Hand-over after the visit to a facade maintenance group. Their crews clean and inspect towers from ropes, and they want fewer people hanging there. They need a remote-controlled wall-climbing robot that carries their cleaning heads or test instruments and shows the operator the wall by camera. Volume is 60 a year. It is a premium product: reliability comes before cost, though not at any price.

What they asked for:

- **Walls:** vertical concrete, render, tile and glass, dry or damp, with joints and steps up to 5 mm. There is seldom steel behind.
- **Payload:** 5 kg. Their tool carriers clamp on two parallel round bars, 20 mm in diameter and 182 mm between centres.
- **Driving:** 18 m/min straight up, and turns on the spot, also laden. It must stay where it is when the drives lose power.
- **Mass:** 9.8 kg without payload, ready to climb.
- **Size with the camera stowed:** at most 700 mm long, 620 mm wide and 280 mm off the wall, to fit their roof trolley.
- **Supply:** about 20 minutes on its own energy without payload. Longer jobs run from their ground supply, which sends 400 V DC up a 50 m cable. Losing one supply must not drop the robot while the other is alive.
- **Camera:** it must reach 400 mm ahead of the body, tilt by remote control, and stow by hand without tools.
- **Safety rope:** it is tied at the rear. The attachment takes 1 kN straight back, and 600 N either straight off the wall or slanting forward and off it.
- **Weather:** rain, wash water and dust.

The maker is a builder of special machines with the shop usual in that trade: machining, sheet metal, welding, printing, small moulding presses, surface treatment and electronics assembly. Castings, forgings, extrusions and standard components come from regular suppliers.

## Design

## How hard it must press on the wall

I expect 11.2 kg, over the target, so I size for that. With friction 0.6 and a factor of 1.5:

- Empty: 11.2 × 9.81 × 1.5 / 0.6 = 275 N.
- With 5 kg: 16.2 × 9.81 × 1.5 / 0.6 = 397 N, say 400.
- Laden turns: 550 N, an estimate, since the tyres must also scrub sideways.

Damp glass may give less than 0.6. At 0.4, 400 N just holds the laden robot (159 / 0.4), without reserve. With the factor it asks 159 × 1.5 / 0.4 = 596 N, beyond even a turn's 550. The tyres need a compound that pull tests prove at 0.6 on damp glass. Stronger fans can't replace it: a turn would ask 550 × 0.6 / 0.4 = 825 N, and the lip, which gives 1.5 mm at 550 N, would sink 2.25 mm, onto a wall 2 mm away.

The 50 m cable isn't counted, since each kilogram hanging from the robot asks 24.5 N more. It hangs from a line of its own: a cable grip in the robot's box ties it to that line 1 m below the robot, and the crew on the roof take the line in and pay it out as the robot drives. Between grip and robot 3 m of cable hang in a loop, so the robot can climb 2 m, or 2 / 0.332 = 6 s, ahead of the crew before it lifts the rest. At an estimated 0.1 kg/m the loop itself asks at most 3 × 0.1 × 24.5 = 7 N. The manual forbids using the cable without it.

## Main choices

| Question | Option | Sized at the limits | Result |
|---|---|---|---|
| Holding | Magnets | no steel behind most walls | out |
| | Fan thrust alone | 400 N through three 81 mm ducts with 40 mm hubs: T^1.5 / (2√(ρA)) = 34 kW | out |
| | Suction chamber with a running gap | 400 N / 0.173 m² = 2.3 kPa | chosen |
| Fans | One of equal area | 140 mm bore; the circuit boards begin 61 mm from the centre line | out |
| | Three of 81 mm in a row | fit between the boards | chosen |
| Wheels | Four fixed axles | a 5 mm step under one wheel lifts another | out |
| | Two sprung rockers | the wheels follow the wall | chosen |
| Motors | In line with the axle | 94 mm long: from the wheel's inner face at y = 215 to 121, through the rail at 130 | out |
| | Along the body, with bevel gears | fit behind the wheels | chosen |
| Shell | Injection moulding | large tools for 60 a year | out |
| | Printed in three bonded sections | no moulds | chosen |

## A lip that seals without dragging

The floor is a 476 × 322 mm plate. An EPDM skirt hangs from it and carries an HDPE lip 2 mm off the wall. The lip has 30° ramps on both sides, which end 7 mm off the wall. The skirt's sloping web is only about 1.6 mm thick, so the lip can lift over a step. Combs on the clamp strips hold the straight runs of web up against suction.

At 550 N I estimate that arms, tyres and web give 1.5 mm, which leaves a gap of 0.5 mm. If the lip does touch, 64 vees of 10.8 mm² still let 690 mm² of air through. The lip can wear by 2 mm before the tips of its screws reach the running face.

## Keeping four wheels loaded

Each side has a 6061 arm on a central pin, with wheels 150 mm ahead and behind, and swings ±5°. Two springs per side, preloaded to 196 N and 70 mm from the pin, hold it level up to 13.7 N·m. Both sides together give 27.5 N·m, against about 23 estimated for a laden turn.

With one wheel on a 5 mm step, a side carrying 137 N splits by about 98 N, so the lighter wheel keeps some 20 N before weight and drive forces are counted.

The wheels overhang the pin's outer bush by 89 mm. At 550 N the pin sees 275 × 89 / 150 mm³ = 163 MPa. It is therefore quenched and tempered 420 stainless, which yields at about 600.

## Torque, axis by axis

- **Wheels:** a laden climb asks 159 N × 44 mm / 4 = 1.75 N·m on average, and about 2.6 on the lower wheels. The gear motor's 1.9 N·m through the 2:1 bevels gives 3.6 after losses, and 6 at peak. A laden turn asks about 4.3, so it is for short use. The brake holds 0.08 × 36 × 2 = 5.8 N·m. The pinion has its own double-row bearing, which keeps tooth force off the motor.
- **Fans:** 367 W each at 29,300 rpm is 0.12 N·m, against 0.15 rated. A laden turn takes 600 W at 34,500 rpm, or 0.17 N·m, within the peak of 0.2.
- **Camera tilt:** even the whole 0.45 kg of boom and head, 46 mm out, asks 0.2 N·m. The servo gives 0.5.
- **Boom hinge:** it is set by hand. Disc springs press two friction linings with 750 N, which holds 750 × 2 × 0.4 × 9.8 mm = 5.9 N·m. The level boom asks about 1.3.

## A rope pull that reaches the frame

The eye's arm is 20 × 8 mm. At 600 N off the wall it sees 600 × 81 / 213 mm³ = 228 MPa, so it is 7075-T6, which yields at about 500. The other two pulls stress it less. Its foot is bolted through the floor to a 12 mm frame, which spreads the pull into both rails and the rear cross member.

## Pieces and how they are made

| Pieces | Material | Process, and what it asks |
|---|---|---|
| Floor plate, cross members | 6061 | laser; edges of the members drilled in a jig |
| Rails, clamp strips, screens | 5052 | laser; rails and strips bent, with open bends |
| Rope eye; eye frame | 7075 | milled; laser-cut plate |
| Arms, brackets, gearboxes, boom base | 6061 | milled; pocket corners rounded |
| Hubs, rims, caps, legs, posts, knob | 6061 | turned |
| Axles; pivot pins | 303; 420 stainless | turned; axle journals ground |
| Plungers; stop drums | 7075; acetal | turned |
| Rocker springs | spring steel | coiled |
| Handle tubes | 6063 | sawn |
| Pressure plate of the boom hinge | 304 stainless | laser |
| Shell, corner inserts, boxes, lids, rear panel, pod covers, handle ends, fan clamps, inlet rings, knuckles, yoke, camera case | PA12 | powder-printed; hollows need a way out for powder |
| Skirt; tyres | EPDM; natural rubber | moulded; the tyre's tread needs side slides |
| Wear lip | HDPE | routed with its ramps upward |
| Seals | foam | laser-cut flat |
| Two circuit boards | FR4 | etched and placed |

Bought: fans, gear motors, bevel gears, bearings, packs, converters, radio, servo, camera, carbon boom tube, sockets and screws; also the cable grip, which comes loose with the robot and isn't modelled.

## Two supplies and the wiring

Two 22.2 V, 6.5 Ah packs in series store 289 Wh. An isolated converter brings the cable's 400 V down to 50 V. Both sources meet on the power board. Each needs an ideal diode, so that either can keep the fans turning. The converter has its own; the packs' diode isn't in the model yet, and without it the cable's 50 V would charge them unchecked. It must be added to the board as a transistor of 1 mΩ, which loses 62² × 0.001 = 3.8 W at the peak of 62 A. What the drives return on the way down, at most 159 N × 0.332 m/s = 53 W, is used up by the fans. The stop button cuts only the drives, and their brakes fall in.

The power board sits right of the fans, the control board left. Leads pass through windows in the cross members, and drive leads leave through glands in the rails. A hose takes chamber pressure to the control board. The camera's leads run inside the boom.

## Building and servicing it

Rails, cross members and brackets form a frame that is screwed to the floor. Rockers and drives follow, then rope eye, battery boxes, fans and electronics. The bonded shell is lowered on its seals. Legs and handle, skirt, boom, wheels and packs come last.

Packs come out from below behind four screws each. With the wheel off, two M4 screws and a plug free a whole drive.

## Check against the brief

| Target | Verdict |
|---|---|
| 9.8 kg | missed: about 11.2 kg estimated; the arms stay solid because their twist closes the lip's gap; the excess of 1.4 kg is nearly the weight of both packs (1.52 kg), so I ask the buyer whether it may stay |
| 700 × 620 × 280 mm stowed | met: 611 × 558 × 254, over rope eye, tyres and aerials |
| 18 m/min | met: 72 rpm × 276 mm = 19.9 |
| 5 kg on 20 mm bars, 182 apart | bars met; holding on damp glass missed until pull tests prove a tyre compound at 0.6 there, since at 0.4 it falls short of the factor; on the other walls to be tested |
| Laden turns; staying put | to be tested; turns exceed the rated torque of wheel and fan motors |
| 5 mm joints and steps | to be tested; at 550 N the ramps end about 5.5 mm off the wall |
| 20 minutes | to be tested with the fan flaps fitted: 0.8 × 289 / 700 W = 20 min; laden, at 1,250 W, 11 min |
| Either supply holds it | to be tested on a rope, once the packs' diode is fitted |
| Camera 400 mm ahead, remote tilt, stowed by hand | met: tilt axis 499 mm ahead of the skirt with the boom level; tilted by a servo; folded with a hand knob, while no tool lies across the bars |
| Rope loads | eye's arm met on paper; the whole path to be proof-tested |
| Rain, wash water and dust | to be tested |
| Cost | not costed |

A stopped fan leaves a 39 cm² hole in the chamber, so the rope is never optional. Holding on after a fan stops is missed: each duct needs a ring of short flaps round its hub that the inrushing air shuts. Side by side round the 40 mm hub, flaps 20.5 mm long cover only π × 40 × 20.5 = 25.8 cm², so they must overlap. How they do so, and what they take from the airflow, has to be worked out; whether two fans then hold the laden robot must be tested.

A weak spot that stays open: the folded boom lies 9 mm above the handle bars, so a tool across them usually has to come off first. I ask the buyer whether that will do; if not, the boom's hinge and rest must be raised.

Open points, not yet in the model that follows:

- Its release waits for the grip on damp glass, the fan flaps and the packs' diode.
- The mass and the stowing over a tool wait for the buyer's answer.

design.py (build123d, millimetres) builds the pieces and their assembly, and ends with product, the parts list, where each made piece names the folder of its shop programs. Its other words: bodies: what moves as one, the first standing still; joins: how the copies of a body hold; joints: a tree, each at 0 in the pose drawn; stops: copies that meet at the end of a range; couples: gears, screws, belts and cables; followers: pushed along until they touch; rolls: how it runs on the floor; springs: their two ends; cables: drawn only; order: each copy with the way it comes from, and how far; show: about six seconds of the product at work; along: threaded on before the wire is fixed; carries: the load of its use; yearly: how many are made in a year; spec: the ratings, loads, sizes and flows of such a product; drives: what moves each axis; tools: tool points with their payload. Part 1 of 4:

FILE: design.py
"""Wall-climbing robot: three ducted fans on a skirted floor, four braked wheel drives on two rockers, and a folding camera boom."""

import functools
from math import acos, atan, copysign, cos, degrees, hypot, pi, radians, sin, tan

from build123d import *


SIDES = (-1, 1)  # left, right; the boom end (-x) is the front
CORNERS = [(sx, sy) for sy in SIDES for sx in SIDES]
TAP_DRILL = {2.5: 2.05, 3: 2.5, 4: 3.3, 5: 4.2, 6: 5}
PITCH = {2.5: 0.45, 3: 0.5, 4: 0.7, 5: 0.8, 6: 1}
CLEAR = {2.5: 2.9, 3: 3.4, 4: 4.5, 5: 5.5, 6: 6.6}
PILOT, SMALL_PILOT = 2.3, 1.7  # for 2.9 and 2.2 tapping screws in PA12
CLINCH_HOLE = 4.2  # M3 clinch nuts and standoffs
LEAD_IN = 0.4  # at the mouths of seats
BRASS_D, BRASS_L, BRASS_HOLE = 4, 5.7, 7  # heat-set inserts M3, for the screws that are undone in service
FOAM_T, FOAM_GAP, TAPE_W = 1.5, 1, 4  # foam seals, free and fitted
TAPE_T, TAPE_GAP = 3, 2  # the thicker foam round the hoods and under the lids
SEALING_T = 0.5  # washers under the screws that pass into the bay

# Floor and skirt: every outline is one rectangle grown by a radius
SKIRT_X, CORE_X, CORE_Y = 17, 168, 91
FLOOR_R, FLOOR_Z, SHEET = 70, 24, 1.5
FLOOR_TOP = FLOOR_Z + SHEET
SKIRT_IN, SKIRT_KNEE, SKIRT_FOOT, SKIRT_R = 55, 68, 86, 107
SKIRT_T = 2  # a thin web, so that the lip lifts over a step
SKIRT_FLANGE, SKIRT_SQUEEZE, SPACER_D = 3, 0.5, 6  # the flange is squeezed down to its spacers
# The lip stands 2 off the wall; at 550 N arms and pins give 0.7 of that, tyres and bushes 0.3, and the lip sinks 0.5 on its strips
LIP_GAP, LIP_T, LIP_LAND, LIP_RAMP, RAMP_H = 2, 6, 4, 30, 5  # wear lip, ramped on both sides for steps of 6
BLEED_H = 2.5  # a vee across the land between each two studs: 690 mm2 in all pass 29 l/s at 400 N, even with the land on the wall
LIP_TOP, RAMP_W = LIP_GAP + LIP_T, RAMP_H / tan(radians(LIP_RAMP))
LIP_IN, LIP_OUT = SKIRT_R - LIP_LAND - 2 * RAMP_W, SKIRT_R
RIB_W, RIB_H = 2.4, 1
STUD_R, SIDE_STUDS, END_STUDS, CORNER_STUDS = 97, 14, 6, 6
STRIP_R, STRIP_W, STRIP_T, STRIP_BEND = 62, 10, 1, 1.5  # clamp strips
STRIP_Z = FLOOR_Z - SKIRT_FLANGE - STRIP_T
STRIP_SIDE_X, STRIP_END_Y = [42 * (k - 3.5) for k in range(8)], (18, 54)
FINGER_ROOT, FINGER_L, FINGER_W, FINGER_PITCH = 6, 18, 9, 24  # the strips' combs carry the web against suction and leave it free to lift
INSERT_MID, INSERT_SCREW, INSERT_IN, INSERT_OUT, INSERT_H = 44, 13, 58, 67, 9
INSERT_BOSS, INSERT_BOSS_H, INSERT_SINK = 6, 3.5, 2.4  # on the shell's flange, under each insert's own screw
INSERT_SPAN = {-1: 18, 1: 28}  # half angles of the front and rear corner inserts

# Frame
RAIL_Y, RAIL_X, RAIL_TOP, RAIL_IN, RAIL_OUT, RAIL_BEND = 130, 173.5, 106.7, 115, 147, 1.5
RAIL_TAB_W, RAIL_TAB_OUT = 18, 161  # for the lip screws, outside the gasket
RAIL_SCREW_Y, RAIL_SCREW_X = 120, (-160, -100, -32, 32, 100, 160)
RAIL_LEAN, CORNER_FOAM_T = 6, 5  # the rails' ends lean, so the shell wedges its corner seals by 1.5 as it lands; prints and bonding stray 0.7 an end
BEAD = 3  # fillet of sealant along each rail's foot
GLAND_X, GLAND_Z, GLAND_D, GLAND_H, GLAND_TAIL = 29, 90, 12, 21, 7  # cable gland M12 x 1.5
CROSS_T, CROSS_TOP, CROSS_END_TOP, CROSS_CHORD, CROSS_POST = 5, 128, 102, 8, 13
CROSS_FOOT_Y = 108
TAB_W, TAB_L, TAB_PLAY = 8, 1.3, 0.2  # the cross members' tabs in the rails, under the brackets

# Fans: at friction 0.6 and 1.5 g the robot asks 275 N (24,300 rpm, 630 W), and 400 N with its payload (29,300 rpm, 1100 W); laden turns take 550 N (34,500 rpm, 1800 W)
FAN_PITCH = 115
FAN_X = (-FAN_PITCH, 0, FAN_PITCH)
CROSS_X = FAN_PITCH / 2
DUCT_BORE, DUCT_D, DUCT_Z, DUCT_TOP = 81, 84, 26.5, 98
FAN_HUB, FAN_BLADES, VANE_ANGLES, CONE_Z, CONE_TOP = 40, 12, (40, 130, 220, 310), 92, 121
FAN_LEAD, FAN_LEAD_HOLE, FAN_LEAD_Z, FAN_TURNS = 6.5, 8, 80, (0, 90, 90)  # the lead leaves along the first vane
RING_D, RING_Z, RING_H = 88, 25, 15  # isolating ring, which seals on the floor; clamp, inlet and screen
CLAMP_D, CLAMP_H, CLAMP_GAP, LUG_Y, LUG_Z, LUG_T = 94, 19, 0.8, 51.5, 10, 6
FOOT_R, FOOT_D, FOOT_H, PIP_D = 55, 9, 11, 5
INLET_D, INLET_H, SCREEN_T = 97, 7, 1

# Shell
WALL, SEAM_X, SEAM_FLANGE = 1.8, 168, 7
SEAM_PIN, SEAM_PIN_TIP, SEAM_PIN_AT = 4, 0.5, (110, 113)  # two pins register each seam
SEAM_HOLE, SEAM_SLOT = 4.3, 6.5  # the left pin's hole, and the right pin's slot, since two prints stray 0.7 over that width
FLANGE_T = 3
DOME_CORE = (-147, 160, 80)  # front, rear and half width of the rectangle that the dome runs round
DOME_FOOT, DOME_EDGE, DOME_ROUND, DOME_TOP, DECK_FOOT = 65, (54, 118), 13, 126, (90, 112)
DECK_Z, DECK_R, DECK_SCREW_Y = 135, 58, 43
WELL_MOUTH, WELL_THROAT, WELL_Z, WELL_LAND, WELL_ROUND = 101, 83, 100, 92, 3
BAY_X, LIP_Y, LIP_Z, LIP_SCREW_Y, LIP_SCREW_X = 177, 162, 110, 155, (-101, 0, 101)
LIP_BOSS = 7  # under each lip screw, down to the rail
RETURN_Y, COLLAR_Z, COLLAR_OUT = 125, 111, 19.6  # walls behind the rails' ends, and collars round the legs
HOOD_Y, ARCH_Z, ARCH_R, ARCH_FRONT, ARCH_REAR, ARCH_LEAN = 66, 171, 25, -220, -191, 6
NOTCH_X, NOTCH_Y = -214, 35
ARCH_SCREW_Z, ARCH_SCREW_IN, ARCH_TOP_SCREW = (39, 64, 113), 6, (-227, 40)
TAIL_X, TAIL_Z, TAIL_R, TAIL_SCREW_X, TAIL_SCREW_Z = 250, 108, 4, 241.5, (39, 66)
DASH_X, DASH_Y, DASH_Z = (178, 224), 52, 126
STOP_AT, STOP_HOLE, STOP_D, STOP_TRAVEL = (200, -29), 22.3, 35, 2.5
DISPLAY_AT, DISPLAY_SIZE = (204, 18), (34, 55)
HOOD_PLAY = 0.3
ARCH_SEAL_X, TAIL_SEAL_X, FLOOR_SEAL_R, SEAL_BOSS = -211, 245.5, (56.5, 67.5), 5.4
HOOD_LEAN = 4  # of the tapes' seats and the ribs in the hoods, which so meet only as the shell lands
SHELL_BLENDS, FOOT_BLEND = (8, 8, 5, 4), 6  # round the bays, the tail, the arch and the dash

# Front box and rear panel
NOSE_X, NOSE_REAR, PANEL_T, PAD_T = -246, -204, 5, 9
PAD_BOSS, PAD_BOSS_H, PAD_HOLE_DEPTH = 10, 11, 9  # closed bosses round the boom base's inserts
PANEL_Y = HOOD_Y - WALL - HOOD_PLAY
PANEL_X = TAIL_X - 0.5
AERIAL_X, AERIAL_Y, AERIAL_Z, AERIAL_TOP, SMA, SMA_NUT = -247, 100, 132, 254, 6.35, 2  # SMA, 1/4-36
POD_Y, POD_Z, REAR_POD_X, FRONT_POD_X = (34, 80), (30, 52), (256, 280), (-246, -226)
POD_RIM, POD_RECESS, COVER_T, COVER_SCREW = 3, 2.5, 1.5, (5.5, 15)
NICHE_X, NICHE_Y, NICHE_Z, BOOM_SOCKET_Z = -223, 24, 52, 112  # the boom plugs in at the front of the box
SOCKET_AT, SOCKET_D = (25, 66), 20
SWITCH_AT, SWITCH_D = (-27, 78), 16  # main switch
M12_D, M12_TAIL, M12_WALL = 16, 19, 4  # M12 socket for the boom
BREATHER_AT, BREATHER_D = (0, 88), 12  # membrane vent, which keeps the bay at the outside pressure
EYE_X, EYE_D, EYE_BORE, EYE_Z, EYE_T, EYE_W = 331, 35, 24, 57, 8, 20
EYE_FOOT_X, EYE_RISER_X, EYE_FOOT_H, EYE_BOLT_X = 203, 238, 14, (212, 231)  # foot
FRAME_T, FRAME_W = 12, (13, 12, 12, 10, 8, 7)  # under the floor, round the battery lids
FRAME_PATH = [(222, 0), (210, 55), (182, 112), (167, RAIL_SCREW_Y), (RAIL_SCREW_X[-2], RAIL_SCREW_Y), (CROSS_X, RAIL_SCREW_Y), (CROSS_X, CROSS_FOOT_Y)]

# Handle
HANDLE_X, HANDLE_Y, HANDLE_D, HANDLE_WALL = 178, 91, 20, 1
HANDLE_BEND, HANDLE_SPIGOT, HANDLE_BORE, ESCAPE_Y = 26, 22, 13, 48  # spigots in the side tubes; the ends are hollow, with holes for the powder
HANDLE_Z = ARCH_Z - HANDLE_D / 2
LEG_Y, LEG_D, LEG_WAIST, POST_D, POST_TOP = 64, 16, 10, 13, 206
HANDLE_BOLT_Y = 24
O_RING, O_RING_Z, O_RING_GROOVE = (13, 2), 117.5, 2.7  # on each leg, in the shell's collar

# Rockers
PIVOT_Z, PIVOT_D, PIVOT_SEAT, BUSH_FLANGE, ROCK = 62, 12, 14, 20, 5
BRACKET_X, BRACKET_WING, BRACKET_NOSE, BRACKET_L, BRACKET_FOOT = 65, 46, 14, 32, 5
BRACKET_TOP, BRACKET_SCREW_Z, BRACKET_ROOF = 11, (-11, 6), 2
ARM_X, ARM_H, ARM_T, ARM_CORNER = 170, 28, 12, 6
ARM_END_X, ARM_END_T = 127, 8  # thinner under the drums, where the gearboxes stiffen it
SHELF_X, SHELF_TOP, SHELF_T, PEG_D, PEG_L, PEG_X, PEG_LUG = 81, -17, 5, 6, 32, 70, 13  # shelf, springs, plungers and pegs
# Each plunger's nut holds its spring at 196 N, so the rockers keep the body level up to 27.5 N m; a laden turn at 1.5 g asks 22.6
SPRING_WIRE, SPRING_D, SPRING_COILS, SPRING_FREE, SPRING_L = 2.8, 19, 6, 41, 33
SPRING_Y, SPRING_SINK, SPRING_SEAT_D = 20, 1, 19.5
STEM_D, STEM_HOLE, STEM_OUT, STEM_THREAD, PLUNGER_FLATS, PLUNGER_HEAD = 5, 5.2, 7, 8.5, 17, 4
SPRING_Z = PIVOT_Z + SHELF_TOP - SPRING_SINK
PEG_Z = SPRING_Z + SPRING_L + PLUNGER_HEAD + PEG_D / 2
DRUM_D, DRUM_L, DRUM_WALL, DRUM_FLOOR = 42, 26, 2, 3

# Gearboxes: u along the motor's shaft, v along the axle, w up, all from where the two axes cross
AXLE_X, AXLE_Z, GEARBOX_Y = 150, 44, 193
DRUM_Z = PIVOT_Z - (PIVOT_Z - FLOOR_TOP - DRUM_D / 2 - AXLE_X * sin(radians(ROCK))) / cos(radians(ROCK))
BOX_IN, BOX_OUT, BOX_W, BOX_LOW, BOX_TOP, BOX_CORNER = -31, 20, 36, -18, 31, 10
ARM_Y = GEARBOX_Y - BOX_W / 2
LEDGE_TOP, LEDGE_H, LEDGE_L = PIVOT_Z - ARM_H / 2 - AXLE_Z, 5, 3  # under the arm; it squares the box and takes the wheel's load
BOX_POCKET_U, BOX_POCKET_W, BOX_POCKET_DEPTH = (-22.5, 18), (18, 29), 34
MODULE, PINION_TEETH, CROWN_TEETH, GEAR_FACE, PRESSURE_ANGLE, BACKLASH = 1, 15, 30, 5.5, 20, 0.1  # at 6 N m: 350 MPa at the root, 1320 on the flank
# The pinion runs in two rows of balls whose load centres lie 12 apart: at 6 N m the nearer takes 690 N of its 2000 N static rating, and the gear head only torque
AXLE_BEARING, PINION_BEARING = (12, 24, 6), (10, 26, 12)  # 6901, 3000
AXLE_D = AXLE_BEARING[0]
INNER_V, CROWN_V, OUTER_V, PINION_U = -15.5, 4.5, 15, -29  # where inner bearing, crown wheel, outer bearing and pinion begin
GEAR_ROOM, PINION_WAY, COLLAR_D = 32, 17.3, 15  # the room is packed a third full with lithium EP grease before the cap goes on
AXLE_END, KEY_V, KEY_W, KEY_L, KEY_DEPTH, KEYWAY_TO = 42, (9.75, 35.5), 4, 10, 2.5, 7.8  # DIN 6885 A 4 x 4 x 10
CAP_D, CAP_T, CAP_PCD, SEAL = 47, 3, 40, (12, 22, 7)
MOTOR_D, MOTOR_L, BRAKE_L, HEAD_L, HEAD_LOW, MOTOR_SCREW = 35, 49, 16, 21, -14, (15, 16.5)
MOTOR_W, MOTOR_SHAFT, SHAFT_FLAT = 11.5, 6, 2.5  # the motor's axis lies above its output shaft
MOTOR_PLUG_D, MOTOR_PLUG_L, DRIVE_LEAD = 16, 8, 5.5
END_PLAY = 0.1  # of axle and pinion along their bearings

# Wheels
WIDTH, TYRE_D, TYRE_W, RIM_D, RIM_WALL = 558, 88, 64, 72, 1.2
WHEEL_V = WIDTH / 2 - TYRE_W - GEARBOX_Y
WEB_T, WEB_RECESS = 2, 1
WEB_V = AXLE_END - WEB_RECESS
TREAD_RINGS, TREAD_BARS, TREAD_DEPTH = 8, 36, 1.2
HUB_D, HUB_BOSS, HUB_L, HUB_FLANGE, HUB_PCD = 42, 21, 11, 5, 32

# Boom
ROOT_X, ROOT_Z, BOOM_ANGLE, BOOM_L = -244, 188, 42, 513
TUBE_D, TUBE_BORE, SOCKET_DEPTH, ROOT_MOUTH, TIP_MOUTH = 16, 14, 30, 68, 73
TUBE_L = BOOM_L - ROOT_MOUTH - TIP_MOUTH + 2 * SOCKET_DEPTH
BASE_X, BASE_T, BASE_SCREW_X, BASE_SCREW_Y = (-262, -168), 4, -226, 29.5  # a driver passes the knob, so the boom comes off whole
TONGUE_R, TONGUE_W, EAR_R, EAR_OUT, EAR_PLAY = 12.5, 26, 12.5, 23, 0.4
SLEEVE_D, KNOB_D, KNOB_T = 20, 25, 9
LINING_BORE, LINING_T, PRESSER_T, THRUST_T = 13, 1, 2, 1.6  # two friction washers, the pressure plate and the knob's washer
DISC_SPRING, DISC_SPRING_H = (20, 10.2, 0.8), 0.94  # DIN 2093 B 20, as pressed from 1.35
LEAD_X, LEAD_SLOT_X, LEAD_SLOT, BASE_PIP_X, BASE_PIP = -257, -230, 8, -219, 6
NECK_D, PINCH_Y, PINCH_AT, PINCH_H, SLIT = 23, 15, (7, 18), 11, 2
REST_W, REST_TOP, REST_GAP = 32, 200, TUBE_D + 0.6

# Camera head
HEAD_PITCH, TILT = 6, 90
SERVO_L, SERVO_R, SERVO_Y, SERVO_SCREW, DISC_D, DISC_T, DISC_PCD = 27, 10, (-12, 20), (-22, 5.5), 18, 4, 13
TIP_R, TIP_W, IDLER_SEAT = 13, 40, 7
YOKE_IN, YOKE_T, YOKE_R, YOKE_ROOT, YOKE_X, YOKE_BASE, YOKE_SCREW = 24, 5, 17, 27, 19, 5, (15, 10)
YOKE_COLLAR, YOKE_COLLAR_L, YOKE_BLEND = 23, 7, 10
CAMERA_BACK, CAMERA_FRONT, CAMERA_W, CAMERA_H, CAMERA_R = YOKE_X + YOKE_BASE, 68, 120, 60, 20
FACE_T, LID_T, LID_SCREW, VENT_Z = 3, 4, (14, 47), (-17, -24)
LENS_D, LENS_SCREW_Y, LAMP_Y, LAMP_D, CAMERA_LEAD_Z, CAMERA_LEAD_HOLE = 20, 15, 31, 16, 22, 10

# Electrics
BOARD_L, BOARD_W, BOARD_T, BOARD_R, BOARD_Y, BOARD_HOLE, STANDOFF_L = 102, 62, 1.6, 3, 92, (46.5, 24.5), 10
BOARD_HOLES = [(sx * BOARD_HOLE[0], y) for sx in SIDES for y in (-BOARD_HOLE[1], 15)]
BOARD_Z = FLOOR_Z + STANDOFF_L
PACK, PACK_AT, PACK_PLAY, PACK_WALL = (100, 44, 81), (116, 81), 0.5, 1.2  # each pack plugs into a closed box from below
PACK_NOTCH, PACK_PLUG, PACK_SCREW_X, PACK_LAP = (26, 16, 12), (16, 9, 7), 35, PACK_WALL + 0.2
PACK_HATCH = [size + 2 * (PACK_PLAY + PACK_LAP) for size in PACK[:2]]
FUSE_X, FUSE_Y, FUSE_PITCH, FUSE_HATCH, FUSE_CUP = -15.5, -4, 8, (22, 43), 9.5  # five blade fuses hang under the power board
HATCH_R, HATCH_SEAL_W, HATCH_LID_T, HATCH_EAR, HATCH_RIB = 3.9, 3.5, 2, 7.6, 1.5
PACK_SCREW_Y, FUSE_SCREW_X = (opening / 2 + HATCH_SEAL_W + HATCH_EAR / 2 + 0.1 for opening in (PACK[1] + 2 * PACK_PLAY, FUSE_HATCH[0]))
ESC, ESC_X, ESC_Y = (62, 14, 32), -118, (68, 85, 102)
BUCK, BUCK_AT = (70, 46, 24), (-118, -86)
CONVERTER, CONVERTER_X = (35, 100, 26), 182
SINK, SINK_BASE, SINK_FINS, FIN_T = (33, 100, 15), 2.5, 16, 1  # under the converter, in the air that the fans draw: with the floor it sheds 1.8 W/K
RADIO, RADIO_X = (16, 64, 52), -196
UNIT_SCREW_IN = 8
BARB_AT = (-78, -60)
EARTH_AT, TERMINAL_L, TERMINAL_T = (222, 56), 14, 1.6
POWER_PLUGS = {"right pack": (33, 12), "left pack": (33, -4), "umbilical": (33, -20), "fan 1": (-33, -20), "fan 2": (-33, -4), "fan 3": (-33, 12),
               "drives": (-33, 25), "switch": (12, -26), "radio": (-46, -11), "sense": (47, -12.5)}
CONTROL_PLUGS = {"drive 1": (GLAND_X, 6), "drive 2": (-GLAND_X, 6), "drive 3": (13, 6), "drive 4": (-13, 6), "supply": (33.5, 26), "hose": (36, -9),
                 "fan 1": (20, -26), "fan 2": (10, -26), "fan 3": (0, -26), "radio": (32, -26), "display": (-18, -26), "stop": (-32, -26),
                 "sense": (-47, -12.5), "left pack": (-44, 26), "right pack": (-36, 26)}


# Places

def polar(r, angle):
    return r * cos(radians(angle)), r * sin(radians(angle))


def ring_of(r, count, start=0):
    return [polar(r, start + 360 * k / count) for k in range(count)]


def facing(at, way, x_dir=None):
    """A place whose z axis points along way."""
    return Plane(origin=at, z_dir=way, x_dir=x_dir or ((0, 1, 0) if way[0] else (1, 0, 0))).location


UP, DOWN = (0, 0, 1), (0, 0, -1)


def round_corner(sx, sy, r, angle):
    x, y = polar(r, angle)
    return SKIRT_X + sx * (CORE_X + x), sy * (CORE_Y + y)


def round_skirt(r, shift):
    """Places (x, y, outward angle) round the skirt: shift 0.5 gives the screws, 0 the ribs between them."""
    places = []
    for turn, (a, b, count) in enumerate([(CORE_X, CORE_Y, END_STUDS), (CORE_Y, CORE_X, SIDE_STUDS)] * 2):
        run = [(a + r, b * (2 * (k + shift) / count - 1), 0) for k in range(count)]
        run += [(a + polar(r, t)[0], b + polar(r, t)[1], t) for t in (90 * (k + shift) / CORNER_STUDS for k in range(CORNER_STUDS))]
        c, s = polar(1, 90 * turn)
        places += [(SKIRT_X + c * x - s * y, s * x + c * y, t + 90 * turn) for x, y, t in run]
    return places


def leaning(x, z):
    """Where the leaning front edge that starts at x on the floor lies at height z."""
    return x - (z - FLOOR_TOP) * tan(radians(ARCH_LEAN))


def rail_end(z, x=RAIL_X):
    """Where a rail's end, or the face beside it that starts at x on the floor, lies at height z."""
    return x - (z - FLOOR_TOP) * tan(radians(RAIL_LEAN))


def unit_screws(size):
    """The two tapped holes under a bought electric unit, along its longer side."""
    reach = max(size[:2]) / 2 - UNIT_SCREW_IN
    return [(s * reach, 0) if size[0] > size[1] else (0, s * reach) for s in SIDES]


STUDS = [(x, y) for x, y, _ in round_skirt(STUD_R, 0.5)]
STRIP_Y = CORE_Y + STRIP_R
SIDE_SCREWS = [(SKIRT_X + x, sy * STRIP_Y) for sy in SIDES for x in STRIP_SIDE_X]
CORNER_SCREWS = [round_corner(sx, sy, STRIP_R, INSERT_MID + s * INSERT_SCREW) for sx, sy in CORNERS for s in SIDES]
END_SCREWS = [(SKIRT_X + sx * (CORE_X + STRIP_R), sy * y) for sx, sy in CORNERS for y in STRIP_END_Y]
SKIRT_SCREWS = SIDE_SCREWS + CORNER_SCREWS + END_SCREWS
RAIL_SCREWS = [(x, sy * RAIL_SCREW_Y) for sy in SIDES for x in RAIL_SCREW_X]
CROSS_SCREWS = [(sx * CROSS_X, sy * y) for sx, sy in CORNERS for y in (DECK_SCREW_Y, CROSS_FOOT_Y)]
FRAME_RAIL_SCREWS = [(x, y) for x, y in RAIL_SCREWS if x > CROSS_X]
FRAME_CROSS_SCREWS = [(CROSS_X, s * CROSS_FOOT_Y) for s in SIDES]
EYE_BOLTS = [(x, 0) for x in EYE_BOLT_X]
INSERT_MIDDLES = [round_corner(sx, sy, (INSERT_IN + INSERT_OUT) / 2, INSERT_MID) for sx, sy in CORNERS]
DECK_SCREWS = [(sx * CROSS_X, sy * DECK_SCREW_Y) for sx, sy in CORNERS]
LIP_SCREWS = [(x, sy * LIP_SCREW_Y) for sy in SIDES for x in LIP_SCREW_X]
FAN_FEET = ring_of(FOOT_R, 4, 45)
FAN_SCREWS = [(x + dx, dy) for x in FAN_X for dx, dy in FAN_FEET]
LEGS = [(sx * HANDLE_X, sy * LEG_Y) for sx, sy in CORNERS]
STANDOFFS = [(sy * x, sy * (BOARD_Y + y)) for sy in SIDES for x, y in BOARD_HOLES]
PACK_PLACES, FUSE_AT = [(PACK_AT[0], sy * PACK_AT[1]) for sy in SIDES], (FUSE_X, BOARD_Y + FUSE_Y)
PACK_HOLES, FUSE_HOLES = [(sx * PACK_SCREW_X, sy * PACK_SCREW_Y) for sx, sy in CORNERS], [(s * FUSE_SCREW_X, 0) for s in SIDES]
PACK_SCREWS = [(x + dx, y + dy) for x, y in PACK_PLACES for dx, dy in PACK_HOLES]
FUSE_SCREWS = [(FUSE_AT[0] + dx, FUSE_AT[1]) for dx, _ in FUSE_HOLES]
FLOOR_NUTS = SIDE_SCREWS + FUSE_SCREWS
UNITS = [*((ESC, (ESC_X, y)) for y in ESC_Y), (BUCK, BUCK_AT), (RADIO, (RADIO_X, 0))]
UNIT_SCREWS = [(x + dx, y + dy) for size, (x, y) in UNITS for dx, dy in unit_screws(size)]
SINK_SCREWS = [(CONVERTER_X + x, y) for x, y in unit_screws(CONVERTER)]
COVER_AT = [(sum(REAR_POD_X) / 2, s * sum(POD_Y) / 2) for s in SIDES]
COVER_HOLES = [(sx * COVER_SCREW[0], sy * COVER_SCREW[1]) for sx, sy in CORNERS]
COVER_SCREWS = [(x + dx, y + dy) for x, y in COVER_AT for dx, dy in COVER_HOLES]
BASE_SCREWS = [(BASE_SCREW_X, sy * BASE_SCREW_Y) for sy in SIDES]
ARCH_SIDE_SCREWS = [((leaning(ARCH_FRONT, z) + ARCH_SCREW_IN, sy * HOOD_Y, z), (0, sy, 0)) for sy in SIDES for z in ARCH_SCREW_Z]
ARCH_SCREWS = ARCH_SIDE_SCREWS + [((ARCH_TOP_SCREW[0], sy * ARCH_TOP_SCREW[1], ARCH_Z), UP) for sy in SIDES]
TAIL_SCREWS = [((TAIL_SCREW_X, sy * HOOD_Y, z), (0, sy, 0)) for sy in SIDES for z in TAIL_SCREW_Z]
BOX_SCREWS, CAP_SCREWS = ([polar(CAP_PCD / 2, s * angle) for angle in (45, 135)] for s in (1, -1))  # the upper two pass cap and box into the arm
ARM_SCREWS = [(s * (AXLE_X + u), AXLE_Z + w - PIVOT_Z) for s in SIDES for u, w in BOX_SCREWS]
MOTOR_SCREWS = [(sv * MOTOR_SCREW[0], MOTOR_W + sw * MOTOR_SCREW[1]) for sv, sw in CORNERS]
HUB_SCREWS = ring_of(HUB_PCD / 2, 3, 180)


# Features that many pieces share

FROM_BASE = (Align.CENTER, Align.CENTER, Align.MIN)


def block(x, y, z, mode=Mode.ADD):
    """A box between two values on each axis."""
    with Locations((min(x), min(y), min(z))):
        Box(abs(x[1] - x[0]), abs(y[1] - y[0]), abs(z[1] - z[0]), align=Align.MIN, mode=mode)


def pegs(d, length, starts, way=UP, mode=Mode.ADD):
    """Cylinders that run from each start along way."""
    with Locations(*[facing(at, way) for at in starts]):
        Cylinder(d / 2, length, align=FROM_BASE, mode=mode)


def bores(d, depth, mouths, way=DOWN):
    pegs(d, depth, mouths, way, Mode.SUBTRACT)


def lead_in(d, at, way):
    with Locations(facing(at, way)):
        Cone(d / 2 + LEAD_IN, d / 2 - 0.1, LEAD_IN + 0.1, align=FROM_BASE, mode=Mode.SUBTRACT)


def drilled_depth(size, depth):
    return depth + 3 * PITCH[size]


def tapped(size, depth, mouths, way=DOWN):
    """Blind threads, drilled three pitches deeper."""
    bores(size, depth, mouths, way)
    bores(TAP_DRILL[size], drilled_depth(size, depth), mouths, way)


def at_height(points, z):
    return [(x, y, z) for x, y in points]


def outline(points, plane=Plane.XY, rounds=()):
    """A closed polygon; rounds gives (corner number, radius)."""
    with BuildSketch(plane) as sketch:
        Polygon(*points, align=None)
        for number, radius in rounds:
            fillet(sketch.vertices().sort_by_distance((*points[number], 0))[0], radius)
    return sketch.sketch


def rounded(plane, width, height, radius, centre=(0, 0)):
    with BuildSketch(plane) as sketch:
        with Locations(centre):
            RectangleRounded(width, height, radius)
    return sketch.sketch


def turned(points, mode=Mode.ADD):
    """The profile (radius, z) revolved about z."""
    revolve(outline(points, Plane.XZ), Axis.Z, mode=mode)


def tube(bore, d, low, high):
    turned([(bore / 2, low), (d / 2, low), (d / 2, high), (bore / 2, high)])


def grown(r, z=0):
    """The skirt's rectangle grown by r."""
    return rounded(Plane.XY.offset(z), 2 * (CORE_X + r), 2 * (CORE_Y + r), r, (SKIRT_X, 0))


def hexagon(flats, low, high):
    with BuildSketch(Plane.XY.offset(low)) as sketch:
        RegularPolygon(flats / 2, 6, major_radius=False)
    extrude(sketch.sketch, high - low)


# Floor, frame and skirt

FLOOR_HOLES = {
    CLEAR[3]: CORNER_SCREWS + END_SCREWS + RAIL_SCREWS + CROSS_SCREWS + PACK_SCREWS + UNIT_SCREWS + SINK_SCREWS,
    4: [EARTH_AT],
    CLINCH_HOLE: FLOOR_NUTS + STANDOFFS,
    PIP_D + 0.5: FAN_SCREWS + LEGS + [BARB_AT],
    CLEAR[6]: EYE_BOLTS,
    DUCT_BORE: [(x, 0) for x in FAN_X],
}
TAB_SLOT = (CROSS_T + TAB_PLAY, TAB_W + TAB_PLAY)
TAB_Z = PIVOT_Z + sum(BRACKET_SCREW_Z) / 2


def make_floor_plate():
    with BuildPart() as floor:
        extrude(grown(FLOOR_R), SHEET)
        for d, places in FLOOR_HOLES.items():
            bores(d, SHEET, at_height(places, SHEET))
        for size, at in ((FUSE_HATCH, FUSE_AT), *((PACK_HATCH, at) for at in PACK_PLACES)):
            extrude(rounded(Plane.XY, *size, HATCH_R, at), SHEET, mode=Mode.SUBTRACT)
    return floor.part


RAIL_WEB_HOLES = {
    CLEAR[3]: [(s * CROSS_X, PIVOT_Z + z) for s in SIDES for z in BRACKET_SCREW_Z],
    GLAND_D + 0.2: [(s * GLAND_X, GLAND_Z) for s in SIDES],
    BUSH_FLANGE + 0.2: [(0, PIVOT_Z)],  # pilots the bracket by its bush
}


def rail_tabs(plane, edge):
    length = RAIL_TAB_OUT - RAIL_OUT + TAPE_W
    with BuildSketch(plane) as sketch:
        with Locations(*[(x, edge - length / 2) for x in LIP_SCREW_X]):
            RectangleRounded(RAIL_TAB_W, length, 3)
    return sketch.sketch


def make_rail():
    inner, low, high = RAIL_Y - SHEET, FLOOR_TOP + SHEET, RAIL_TOP - SHEET
    section = [(RAIL_IN, FLOOR_TOP), (RAIL_Y, FLOOR_TOP), (RAIL_Y, high), (RAIL_OUT, high), (RAIL_OUT, RAIL_TOP), (inner, RAIL_TOP), (inner, low), (RAIL_IN, low)]
    bends = [(1, RAIL_BEND + SHEET), (2, RAIL_BEND), (5, RAIL_BEND + SHEET), (6, RAIL_BEND)]
    with BuildPart() as rail:
        extrude(outline(section, Plane.YZ, bends), RAIL_X, both=True)
        extrude(outline([(s * rail_end(z), z) for s, z in ((-1, FLOOR_TOP), (1, FLOOR_TOP), (1, RAIL_TOP), (-1, RAIL_TOP))], Plane.XZ), -RAIL_OUT, mode=Mode.INTERSECT)
        extrude(rail_tabs(Plane.XY.offset(high), RAIL_TAB_OUT), SHEET)
        bores(CLINCH_HOLE, SHEET, [(x, RAIL_SCREW_Y, low) for x in RAIL_SCREW_X] + [(x, LIP_SCREW_Y, RAIL_TOP) for x in LIP_SCREW_X])
        for d, places in RAIL_WEB_HOLES.items():
            bores(d, SHEET, [(x, inner, z) for x, z in places], (0, 1, 0))
        with Locations(*[facing((s * CROSS_X, inner, TAB_Z), (0, 1, 0)) for s in SIDES]):
            Box(*TAB_SLOT, SHEET, align=FROM_BASE, mode=Mode.SUBTRACT)
    return rail.part


def make_rail_sealant():
    bend = RAIL_BEND + SHEET
    with BuildPart() as bead:
        extrude(outline([(RAIL_Y - bend + 1, FLOOR_TOP), (RAIL_Y + BEAD, FLOOR_TOP), (RAIL_Y, FLOOR_TOP + bend + BEAD / 2), (RAIL_Y, FLOOR_TOP + bend), (RAIL_Y - bend + 1, FLOOR_TOP + bend)], Plane.YZ), RAIL_X, both=True)
        bores(2 * bend, 2 * RAIL_X, [(-RAIL_X, RAIL_Y - bend, FLOOR_TOP + bend)], (1, 0, 0))
    return bead.part


CROSS_HALF, CROSS_THREAD = RAIL_Y - SHEET, 9
CROSS_TAPS = [  # mouths and the way in, in the member's own plane
    ([(s * DECK_SCREW_Y, CROSS_TOP, 0) for s in SIDES], (0, -1, 0)),
    ([(s * y, FLOOR_TOP, 0) for s in SIDES for y in (DECK_SCREW_Y, CROSS_FOOT_Y)], (0, 1, 0)),
    *(([(s * CROSS_HALF, PIVOT_Z + z, 0) for z in BRACKET_SCREW_Z], (-s, 0, 0)) for s in SIDES),
]


def cross_member_outline():
    shoulder, notch, low = DECK_SCREW_Y + 7, FLOOR_TOP + 4, FLOOR_TOP + CROSS_CHORD
    half = [(RAIL_IN - 1, FLOOR_TOP), (RAIL_IN - 1, notch), (CROSS_HALF, notch), (CROSS_HALF, CROSS_END_TOP), (shoulder, CROSS_TOP)]
    post, end = DECK_SCREW_Y + CROSS_CHORD / 2, CROSS_HALF - CROSS_POST
    window = [(post, low), (CROSS_FOOT_Y - 15, low), (CROSS_FOOT_Y - 7, low + 6), (end, low + 6), (end, CROSS_END_TOP - 4), (post, CROSS_TOP - CROSS_CHORD)]
    with BuildSketch() as sketch:
        add(outline(half + [(-y, z) for y, z in reversed(half)]))
        for s in SIDES:
            with Locations(Location((s * CROSS_HALF, TAB_Z, 0), 90)):
                Rectangle(TAB_W, 2 * TAB_L)
            add(outline([(s * y, z) for y, z in window][::s], rounds=[(k, 5) for k in range(len(window))]), mode=Mode.SUBTRACT)
        with Locations((0, (CROSS_TOP + FLOOR_TOP) / 2)):
            RectangleRounded(2 * post - 2 * CROSS_CHORD, CROSS_TOP - FLOOR_TOP - 2 * CROSS_CHORD, 8, mode=Mode.SUBTRACT)
    return sketch.sketch


def make_cross_member():
    with BuildPart() as member:
        extrude(cross_member_outline(), CROSS_T / 2, both=True)
        for mouths, way in CROSS_TAPS:
            tapped(3, CROSS_THREAD, mouths, way)
    return member.part


def run_round(profile, front, rear, half, rounds=()):
    """The profile (radius, z) carried round a rectangle; one that starts at radius 0 fills it."""
    corner, middle = (rear, half, 0), (front + rear) / 2
    end, side = (outline(profile, Plane(corner, *ways), rounds) for ways in (((1, 0, 0), (0, -1, 0)), ((0, 1, 0), (1, 0, 0))))
    with BuildPart() as ring:
        revolve(end, Axis(corner, UP), 90)
        extrude(side, rear - middle, dir=(-1, 0, 0))
        if half:
            extrude(end, half, dir=(0, -1, 0))
            if profile[0][0] == 0:
                block((middle, rear), (0, half), (profile[0][1], profile[-1][1]))
        mirror(about=Plane.XZ)
        mirror(about=Plane.YZ.offset(middle))
    return ring.part


def run_round_skirt(profile):
    return run_round(profile, SKIRT_X - CORE_X, SKIRT_X + CORE_X, CORE_Y)


SKIRT_UPPER = [(SKIRT_IN, FLOOR_Z), (SKIRT_KNEE, FLOOR_Z), (SKIRT_FOOT, LIP_TOP + SKIRT_T), (SKIRT_R, LIP_TOP + SKIRT_T)]
FLANGE_LOW = FLOOR_Z - SKIRT_FLANGE - SKIRT_SQUEEZE
SKIRT_LOWER = [(SKIRT_IN, FLANGE_LOW), (SKIRT_KNEE + 2, FLANGE_LOW), (SKIRT_FOOT, LIP_TOP), (SKIRT_R, LIP_TOP)]


def skirt_rib():
    (knee, high), (foot, low) = SKIRT_UPPER[1:3]
    start = FLOOR_R + 1
    top = high - (start - knee) * (high - low) / (foot - knee)
    with BuildPart() as rib:
        extrude(outline([(start, top - 1), (foot, low - 1), (SKIRT_R - 3, low - 1), (SKIRT_R - 3, low + RIB_H), (foot, low + RIB_H), (start, top + RIB_H)], Plane.XZ), RIB_W / 2, both=True)
    return rib.part


def make_skirt():
    with BuildPart() as skirt:
        add(run_round_skirt(SKIRT_LOWER + SKIRT_UPPER[::-1]))
        with Locations(*[Location((x, y, 0), angle) for x, y, angle in round_skirt(0, 0)]):
            add(skirt_rib())
        bores(CLEAR[2.5], FLOOR_Z, at_height(STUDS, FLOOR_Z))
        bores(SPACER_D - 0.2, FLOOR_Z, at_height(SKIRT_SCREWS, FLOOR_Z))
    return skirt.part


LIP_PROFILE = [(LIP_IN + RAMP_W, 0), (LIP_OUT - RAMP_W, 0), (LIP_OUT, RAMP_H), (LIP_OUT, LIP_T), (LIP_IN, LIP_T), (LIP_IN, RAMP_H)]


def make_wear_lip():
    """It wears down by 2 before a stud's tip shows."""
    half = BLEED_H / tan(radians(LIP_RAMP))
    with BuildPart() as bleed:
        extrude(outline([(-half, 0), (half, 0), (0, BLEED_H)], Plane.YZ.offset(LIP_IN)), LIP_OUT - LIP_IN)
    with BuildPart() as lip:
        add(run_round_skirt(LIP_PROFILE))
        with Locations(*[Location((x, y, 0), angle) for x, y, angle in round_skirt(0, 0)]):
            add(bleed.part, mode=Mode.SUBTRACT)
        bores(2.5, LIP_T, at_height(STUDS, LIP_T))
    return lip.part


STRIP_IN, STRIP_SPLIT = STRIP_R - STRIP_W / 2, 0.5
STRIP_SLOPE = degrees(atan((FLANGE_LOW - LIP_TOP) / (SKIRT_FOOT - SKIRT_LOWER[1][0])))
STRIP_KNEE = SKIRT_LOWER[1][0] - SKIRT_SQUEEZE / tan(radians(STRIP_SLOPE))
SIDE_STRIP_HOLES = [(x, STRIP_R) for x in STRIP_SIDE_X]
END_STRIP_HOLES = [(y, x - SKIRT_X - CORE_X) for x, y in CORNER_SCREWS + END_SCREWS if x > 0]


def comb_half(core):
    """Half the length of a comb along a straight side of the skirt."""
    return ((2 * core - FINGER_W) // FINGER_PITCH * FINGER_PITCH + FINGER_W) / 2


def comb_gaps(core, root, plane=Plane.XY):
    """The gaps between the fingers, which begin at y = root."""
    with BuildSketch(plane) as sketch:
        with Locations((0, root + FINGER_L / 2)), GridLocations(FINGER_PITCH, 0, round((2 * comb_half(core) - FINGER_W) / FINGER_PITCH), 1):
            RectangleRounded(FINGER_PITCH - FINGER_W, FINGER_L, 4)
    return sketch.sketch


def comb(core):
    """The flange that is bent down under the skirt's web; x runs along the skirt, and y is its radius."""
    knee, down, across = Vector(STRIP_KNEE, STRIP_T), Vector(polar(1, -STRIP_SLOPE)), Vector(polar(STRIP_T, -90 - STRIP_SLOPE))
    section = [(STRIP_R, 0), (STRIP_KNEE - STRIP_T * tan(radians(STRIP_SLOPE / 2)), 0), knee + down * FINGER_L + across, knee + down * FINGER_L, knee, (STRIP_R, STRIP_T)]
    with BuildPart() as flange:
        extrude(outline([tuple(at)[:2] for at in section], Plane.YZ, [(1, STRIP_BEND), (4, STRIP_BEND + STRIP_T)]), comb_half(core), both=True)
        extrude(comb_gaps(core, FINGER_ROOT, Plane(Location((0, STRIP_KNEE, STRIP_T), (-STRIP_SLOPE, 0, 0)))), -STRIP_T, mode=Mode.SUBTRACT)
    return flange.part


def side_strip_outline():
    with BuildSketch() as sketch:
        with Locations((0, STRIP_R)):
            Rectangle(2 * (CORE_X - STRIP_SPLIT), STRIP_W)
    return sketch.sketch


def end_strip_outline():
    with BuildSketch() as sketch:
        SlotCenterToCenter(2 * CORE_Y, 2 * (STRIP_IN + STRIP_W))
        SlotCenterToCenter(2 * CORE_Y, 2 * STRIP_IN, mode=Mode.SUBTRACT)
        split(bisect_by=Plane.XZ.offset(-STRIP_SPLIT), keep=Keep.BOTTOM)
    return sketch.sketch


def clamp_strip(plan, core, holes):
    with BuildPart() as strip:
        extrude(plan, STRIP_T, dir=UP)
        add(comb(core))
        bores(CLEAR[3], STRIP_T, at_height(holes, STRIP_T))
    return strip.part


def make_side_strip():
    return clamp_strip(side_strip_outline(), CORE_X, SIDE_STRIP_HOLES)


def make_end_strip():
    """The skirt's corners are cones, and carry themselves."""
    return clamp_strip(end_strip_outline(), CORE_Y, END_STRIP_HOLES)


def corner_insert(span):
    r = (INSERT_IN + INSERT_OUT) / 2
    middle = Edge.make_circle(r, start_angle=4 - span, end_angle=span - 4)
    with BuildPart() as insert:
        with BuildSketch():
            SlotArc(middle, INSERT_OUT - INSERT_IN)
        extrude(amount=INSERT_H)
        fillet(insert.edges().group_by(Axis.Z)[-1], 2)
        bores(BRASS_D, BRASS_HOLE, [(*polar(STRIP_R, s * INSERT_SCREW), 0) for s in SIDES], UP)
        bores(INSERT_BOSS + 0.3, INSERT_BOSS_H + 0.2, [(r, 0, 0)], UP)
        with Locations((r, 0, INSERT_H)):
            CounterBoreHole(CLEAR[3] / 2, 3, INSERT_SINK)
    return insert.part


def make_front_insert():
    return corner_insert(INSERT_SPAN[-1])


def make_rear_insert():
    return corner_insert(INSERT_SPAN[1])


def eye_outline():
    neck = EYE_X - EYE_D - 2.5
    with BuildSketch(Plane.XY.offset(EYE_Z)) as plan:
        Polygon((EYE_FOOT_X, -EYE_W / 2), (neck, -EYE_W / 2), (EYE_X, -EYE_W / 4), (EYE_X, EYE_W / 4), (neck, EYE_W / 2), (EYE_FOOT_X, EYE_W / 2), align=None)
        with Locations((EYE_X, 0)):
            Circle(EYE_D / 2)
        fillet(plan.vertices().group_by(Axis.X)[2], 8)
    return plan.sketch


def make_rope_eye():
    with BuildPart() as eye:
        extrude(eye_outline(), FLOOR_TOP - EYE_Z)
        bores(EYE_BORE, EYE_T, [(EYE_X, 0, EYE_Z)])
        block((TAIL_X, EYE_X + EYE_D), (-EYE_D, EYE_D), (FLOOR_TOP, EYE_Z - EYE_T), Mode.SUBTRACT)
        block((EYE_FOOT_X, EYE_RISER_X), (-EYE_D, EYE_D), (FLOOR_TOP + EYE_FOOT_H, EYE_Z), Mode.SUBTRACT)
        bores(6, EYE_FOOT_H, [(x, 0, FLOOR_TOP) for x in EYE_BOLT_X], UP)
    return eye.part


FRAME_HOLES = {CLEAR[3]: FRAME_RAIL_SCREWS + FRAME_CROSS_SCREWS, CLEAR[6]: EYE_BOLTS}


def frame_outline():
    path = [Vector(at) for at in FRAME_PATH]
    with BuildSketch() as sketch:
        for start, end, width in zip(path, path[1:], FRAME_W):
            SlotCenterPoint((start + end) / 2, end, width)
        mirror(about=Plane.XZ)
        with Locations(((EYE_FOOT_X + EYE_RISER_X) / 2, 0)):
            RectangleRounded(EYE_RISER_X - EYE_FOOT_X, EYE_W, 4)
    return sketch.sketch


def make_eye_frame():
    """It backs the rope eye's foot, and leads a fall's pull from any side into both rails and the rear cross member."""
    with BuildPart() as frame:
        extrude(frame_outline(), FRAME_T)
        for d, places in FRAME_HOLES.items():
            bores(d, FRAME_T, at_height(places, FRAME_T))
    return frame.part


# Shell

def hood_section(x, height, radius, inset, lean):
    half, top = HOOD_Y - inset, height - inset
    narrow = half - (top - FLOOR_TOP) * tan(radians(lean))
    return outline([(-half, FLOOR_TOP), (half, FLOOR_TOP), (narrow, top), (-narrow, top)], Plane.YZ.offset(x), [(k, radius - inset) for k in (2, 3) if radius > inset])


def arch_section(x, inset, lean=0):
    return hood_section(x, ARCH_Z, ARCH_R, inset, lean)


def tail_section(x, inset, lean=0):
    return hood_section(x, TAIL_Z, TAIL_R, inset, lean)


def band(outer, inner, width):
    """What lies between two sections, toward +x."""
    with BuildPart() as strip:
        extrude(outer, width, dir=(1, 0, 0))
        extrude(inner, width, dir=(1, 0, 0), mode=Mode.SUBTRACT)
    return strip.part


def leaning_plane(x):
    return Plane(origin=(x, 0, FLOOR_TOP), x_dir=(0, 1, 0), z_dir=(cos(radians(ARCH_LEAN)), 0, sin(radians(ARCH_LEAN))))

def shell_body(inset):
    """The shell's outside, or with an inset the room within it."""
    dome = [(0, FLOOR_TOP), (DOME_FOOT - inset, FLOOR_TOP), (DOME_EDGE[0] - inset, DOME_EDGE[1] - inset), (0, DOME_TOP - inset)]
    deck = [(0, DECK_FOOT[1] - inset), (DECK_FOOT[0] - inset, DECK_FOOT[1] - inset), (DECK_R + 1 - inset, DECK_Z - 4 - inset), (DECK_R - inset, DECK_Z - inset), (0, DECK_Z - inset)]
    with BuildPart() as bays:
        block((inset - WALL - BAY_X, BAY_X + WALL - inset), (-LIP_Y - inset, LIP_Y + inset), (FLOOR_TOP, LIP_Z - inset))
    with BuildPart() as tail:
        block((DASH_X[0], TAIL_X + 4 * inset), (inset - HOOD_Y, HOOD_Y - inset), (FLOOR_TOP, TAIL_Z - inset))
        fillet(tail.edges().filter_by(Axis.X).group_by(Axis.Z)[-1], TAIL_R - inset)
    with BuildPart() as arch:
        extrude(arch_section(ARCH_REAR - inset, inset), 60, dir=(-1, 0, 0))
        split(bisect_by=leaning_plane(ARCH_FRONT - 4 * inset))
    with BuildPart() as dash:
        extrude(rounded(Plane.XY.offset(DASH_Z - inset), DASH_X[1] - DASH_X[0] - 2 * inset, 2 * (DASH_Y - inset), 8 - inset, (sum(DASH_X) / 2, 0)), TAIL_Z - DASH_Z - 10)
        fillet(dash.edges().group_by(Axis.Z)[-1], 2.5 - inset)
    with BuildPart() as body:
        add(run_round(dome, *DOME_CORE, [(2, DOME_ROUND - inset)]))
        for feature, blend in zip((bays, tail, arch, dash), SHELL_BLENDS):
            add(feature.part)
            if not inset:
                fillet([edge for edge in body.edges(Select.NEW) if edge.center().Z > FLOOR_TOP + 1], blend)
        add(run_round(deck, -FAN_PITCH, FAN_PITCH, 0, [(2, 2), (3, 2.5 - inset)]))
    return body.part


def well(grow):
    """The funnel over a fan, with a rounded mouth."""
    throat, mouth = WELL_THROAT / 2 + grow, WELL_MOUTH / 2 + grow
    with BuildPart() as funnel:
        profile = [(0, WELL_Z), (throat, WELL_Z), (mouth, DECK_Z), (mouth + 4, DECK_Z), (mouth + 4, DECK_Z + 2), (0, DECK_Z + 2)]
        revolve(outline(profile, Plane.XZ, [(2, WELL_ROUND)]), Axis.Z)
    return funnel.part


def leg_hole():
    """A cone leads the leg's O-ring into it."""
    seat, mouth, cone = LEG_D / 2 + 0.15, LEG_D / 2 + 0.75, O_RING_Z + O_RING_GROOVE / 2
    with BuildPart() as hole:
        turned([(0, COLLAR_Z), (seat, COLLAR_Z), (seat, cone), (mouth, cone + 1.3), (mouth, DECK_Z), (0, DECK_Z)])
    return hole.part


def foot_blend(side):
    """Where a rear corner of the dome runs into the flange."""
    top, rise, corner = FLOOR_TOP + FLANGE_T, 12, (DOME_CORE[1], side * DOME_CORE[2], 0)
    foot, high = (DOME_FOOT + (DOME_EDGE[0] - DOME_FOOT) * (z - FLOOR_TOP) / (DOME_EDGE[1] - FLOOR_TOP) for z in (top, top + rise))
    profile = [(foot - 3, top - 1), (foot + 7, top - 1), (foot + 7, top), (foot, top), (high - 0.3, top + rise), (high - 2, top + rise)]
    with BuildPart() as blend:
        revolve(outline(profile, Plane(corner, (1, 0, 0), (0, -1, 0)), [(3, FOOT_BLEND)]), Axis(corner, (0, 0, side)), 80)
    return blend.part


def floor_seal_outline(sx, grow=0):
    """The band under one end of the shell, with a leg under each return wall. The screws' bosses stand in its holes."""
    inner, outer = FLOOR_SEAL_R[0] - grow, FLOOR_SEAL_R[1] + grow
    with BuildSketch() as room:
        add(grown(inner))
        with Locations(*[(sx * BAY_X, s * (RETURN_Y + WIDTH / 2)) for s in SIDES]):
            Rectangle(2 * (TAPE_W + 1 + grow), WIDTH, mode=Mode.SUBTRACT)
    with BuildSketch() as sketch:
        add(grown(outer))
        add(room.sketch, mode=Mode.SUBTRACT)
        with Locations((sx * (BAY_X - grow + WIDTH / 2), 0)):
            Rectangle(WIDTH, WIDTH, mode=Mode.INTERSECT)
        with Locations(*CORNER_SCREWS, *END_SCREWS):
            Circle(SEAL_BOSS / 2 + 0.05 * (not grow), mode=Mode.SUBTRACT)
    return sketch.sketch


def floor_seal_groove(sx):
    extrude(Pos(0, 0, FLOOR_TOP) * floor_seal_outline(sx, 0.5), FOAM_GAP, dir=UP, mode=Mode.SUBTRACT)


CORNER_SEAL_Y, CORNER_SEAL_Z = RAIL_Y + TAPE_W, RAIL_TOP - SHEET - TAPE_W


@functools.cache
def whole_shell():
    with BuildPart() as room:
        add(shell_body(WALL))
        with Locations(*[(x, 0) for x in FAN_X]):
            add(well(WALL), mode=Mode.SUBTRACT)
        bores(WELL_LAND, WALL, [(x, 0, WELL_Z) for x in FAN_X], UP)
        bores(10, DECK_Z - CROSS_TOP, at_height(DECK_SCREWS, CROSS_TOP), UP)
        bores(COLLAR_OUT, DECK_Z - COLLAR_Z, at_height(LEGS, COLLAR_Z), UP)
        for sx, sy in CORNERS:
            block((sx * BAY_X, sx * (BAY_X + WALL)), (sy * RETURN_Y, sy * LIP_Y), (FLOOR_TOP, DECK_Z), Mode.SUBTRACT)
            for low, out in ((FLOOR_TOP, CORNER_SEAL_Y), (CORNER_SEAL_Z, RAIL_OUT + 1)):  # the leaning seat of the corner seal
                wedge = [(rail_end(low, BAY_X), low), (BAY_X + WALL, low), (BAY_X + WALL, LIP_Z - WALL), (rail_end(LIP_Z - WALL, BAY_X), LIP_Z - WALL)]
                extrude(outline([(sx * x, z) for x, z in wedge], Plane.XZ.offset(-sy * RETURN_Y)), out - RETURN_Y, dir=(0, sy, 0), mode=Mode.SUBTRACT)
        for section, x in ((arch_section, ARCH_SEAL_X), (tail_section, TAIL_SEAL_X)):  # the ribs that land on the tapes
            add(band(section(x, 0), section(x, WALL, HOOD_LEAN), TAPE_W + 0.5), mode=Mode.SUBTRACT)
        for s in SIDES:  # the flanges by which the sections are bonded
            half = [(RETURN_Y - 1, LIP_Z - WALL), (RETURN_Y - 1, LIP_Z - SEAM_FLANGE), (DECK_R, DECK_Z - 2 * SEAM_FLANGE)]
            flange = [(-LIP_Y / 2, DECK_Z + 5), (LIP_Y / 2, DECK_Z + 5), (RAIL_Y + 8, DECK_Z), (RAIL_Y + 8, LIP_Z - WALL), *half, *((-y, z) for y, z in reversed(half)), (-RAIL_Y - 8, LIP_Z - WALL), (-RAIL_Y - 8, DECK_Z)]
            extrude(outline(flange, Plane.YZ.offset(s * SEAM_X)), WALL, both=True, mode=Mode.SUBTRACT)
    with BuildPart() as shell:
        add(shell_body(0))
        extrude(grown(FLOOR_R, FLOOR_TOP), FLANGE_T)
        for s in SIDES:
            add(foot_blend(s))
        add(room.part, mode=Mode.SUBTRACT)
        with Locations(*[(x, 0) for x in FAN_X]):
            add(well(0), mode=Mode.SUBTRACT)
        pegs(LIP_BOSS, LIP_Z - WALL - RAIL_TOP, at_height(LIP_SCREWS, RAIL_TOP))
        pegs(20, 0.8, [(CROSS_X, DECK_SCREW_Y, DECK_Z)])
        pegs(INSERT_BOSS, INSERT_BOSS_H, at_height(INSERT_MIDDLES, FLOOR_TOP + FLANGE_T))
        bores(PILOT, INSERT_BOSS_H + FLANGE_T, at_height(INSERT_MIDDLES, FLOOR_TOP), UP)
        for s in SIDES:
            floor_seal_groove(s)
        block((NOSE_X, NOTCH_X), (-NOTCH_Y, NOTCH_Y), (ARCH_Z - 2 * WALL, ARCH_Z), Mode.SUBTRACT)
        bores(CLEAR[3], 10, at_height(DECK_SCREWS, DECK_Z + 1) + at_height(LIP_SCREWS, LIP_Z) + at_height(CORNER_SCREWS, FLOOR_TOP + FLANGE_T))
        bores(6.4, 3, at_height(DECK_SCREWS, DECK_Z + 1))
        for at, way in ARCH_SCREWS + TAIL_SCREWS:
            bores(CLEAR[3], 2 * WALL, [at], tuple(-k for k in way))
            bores(6.4, 6, [at], way)
        with Locations(*at_height(LEGS, 0)):
            add(leg_hole(), mode=Mode.SUBTRACT)
        bores(STOP_HOLE, 2 * WALL, [(*STOP_AT, DASH_Z)])
        extrude(rounded(Plane.XY.offset(DASH_Z), DISPLAY_SIZE[0] - 4, DISPLAY_SIZE[1] - 4, 1, DISPLAY_AT), -2 * WALL, mode=Mode.SUBTRACT)
    return shell.part


def seam_pin():
    with BuildPart() as pin:
        Cylinder(SEAM_PIN / 2, WALL, align=FROM_BASE)
        chamfer(pin.edges().group_by(Axis.Z)[-1], SEAM_PIN_TIP)
    return pin.part


def shell_section(low, high):
    """The sections are bonded on a jig that stands for the rails, so the corner seals' seats keep their distance."""
    with BuildPart() as section:
        add(whole_shell())
        block((low, high), (-WIDTH, WIDTH), (0, POST_TOP), Mode.INTERSECT)
        for sx in SIDES:
            left, right = (facing((sx * SEAM_X, sy * SEAM_PIN_AT[0], SEAM_PIN_AT[1]), (sx, 0, 0)) for sy in SIDES)
            if low < 0 < high:
                with Locations(left, right):
                    add(seam_pin())
            else:
                bores(SEAM_HOLE, WALL, [left.position], (sx, 0, 0))
                with BuildSketch(Plane(right)):
                    SlotOverall(SEAM_SLOT, SEAM_HOLE)
                extrude(amount=WALL, mode=Mode.SUBTRACT)
    return section.part


def make_shell_front():
    return shell_section(-WIDTH, -SEAM_X)


def make_shell_middle():
    return shell_section(-SEAM_X, SEAM_X)


def make_shell_rear():
    return shell_section(SEAM_X, WIDTH)


GASKET_T, GASKET_W = 2, 12


def make_lip_gasket():
    with BuildPart() as gasket:
        block((-rail_end(RAIL_TOP), rail_end(RAIL_TOP)), (RAIL_OUT - GASKET_W, RAIL_OUT), (0, GASKET_T))
    return gasket.part


def corner_seal_outline():
    """Its x is the robot's y, and its y runs up the rail's end from the floor."""
    lip, top = ((z - FLOOR_TOP) / cos(radians(RAIL_LEAN)) for z in (CORNER_SEAL_Z, LIP_Z - WALL))
    return outline([(RETURN_Y, 0), (CORNER_SEAL_Y, 0), (CORNER_SEAL_Y, lip), (RAIL_OUT, lip), (RAIL_OUT, top), (RETURN_Y, top)])


def make_corner_seal():  # between the end of a rail and the shell
    with BuildPart() as seal:
        extrude(corner_seal_outline(), CORNER_FOAM_T / 2, both=True)
    return seal.part


def make_front_seal():
    with BuildPart() as seal:
        extrude(floor_seal_outline(-1), FOAM_T, dir=UP)
    return seal.part


def make_rear_seal():  # one on each side of the rope eye
    with BuildPart() as seal:
        extrude(floor_seal_outline(1), FOAM_T, dir=UP)
        block((0, WIDTH), (EYE_W / 2, WIDTH), (0, FOAM_T), Mode.INTERSECT)
    return seal.part


def eye_section(x, inset):
    half, top = EYE_W / 2 - inset, EYE_Z - inset
    return outline([(-half, FLOOR_TOP), (half, FLOOR_TOP), (half, top), (-half, top)], Plane.YZ.offset(x))


TAPE_SEAT = WALL + TAPE_GAP


def make_tape(outer, inner):
    with BuildPart() as tape:
        add(band(outer, inner, TAPE_W))
        split(bisect_by=Plane.XY.offset(FLOOR_TOP + FOAM_GAP))
    return tape.part


def make_hood_tape(section, x):
    return make_tape(section(x, TAPE_SEAT - TAPE_T, HOOD_LEAN), section(x, TAPE_SEAT, HOOD_LEAN))


def pod(x, y, recess=1):
    """A buffer block with a raised rim, hollow from below."""
    size, centre = (x[1] - x[0], abs(y[1] - y[0])), (sum(x) / 2, sum(y) / 2)
    with BuildPart() as buffer:
        extrude(rounded(Plane.XY.offset(POD_Z[0]), *size, 3, centre), POD_Z[1] - POD_Z[0])
        fillet(buffer.edges().group_by(Axis.Z)[-1], 1)
        extrude(rounded(Plane.XY.offset(POD_Z[1]), size[0] - 2 * POD_RIM, size[1] - 2 * POD_RIM, 1.5, centre), -recess, mode=Mode.SUBTRACT)
        extrude(rounded(Plane.XY.offset(POD_Z[0]), size[0] - 4, size[1] - 4, 1.5, centre), POD_Z[1] - POD_Z[0] - recess - WALL, mode=Mode.SUBTRACT)
    return buffer.part
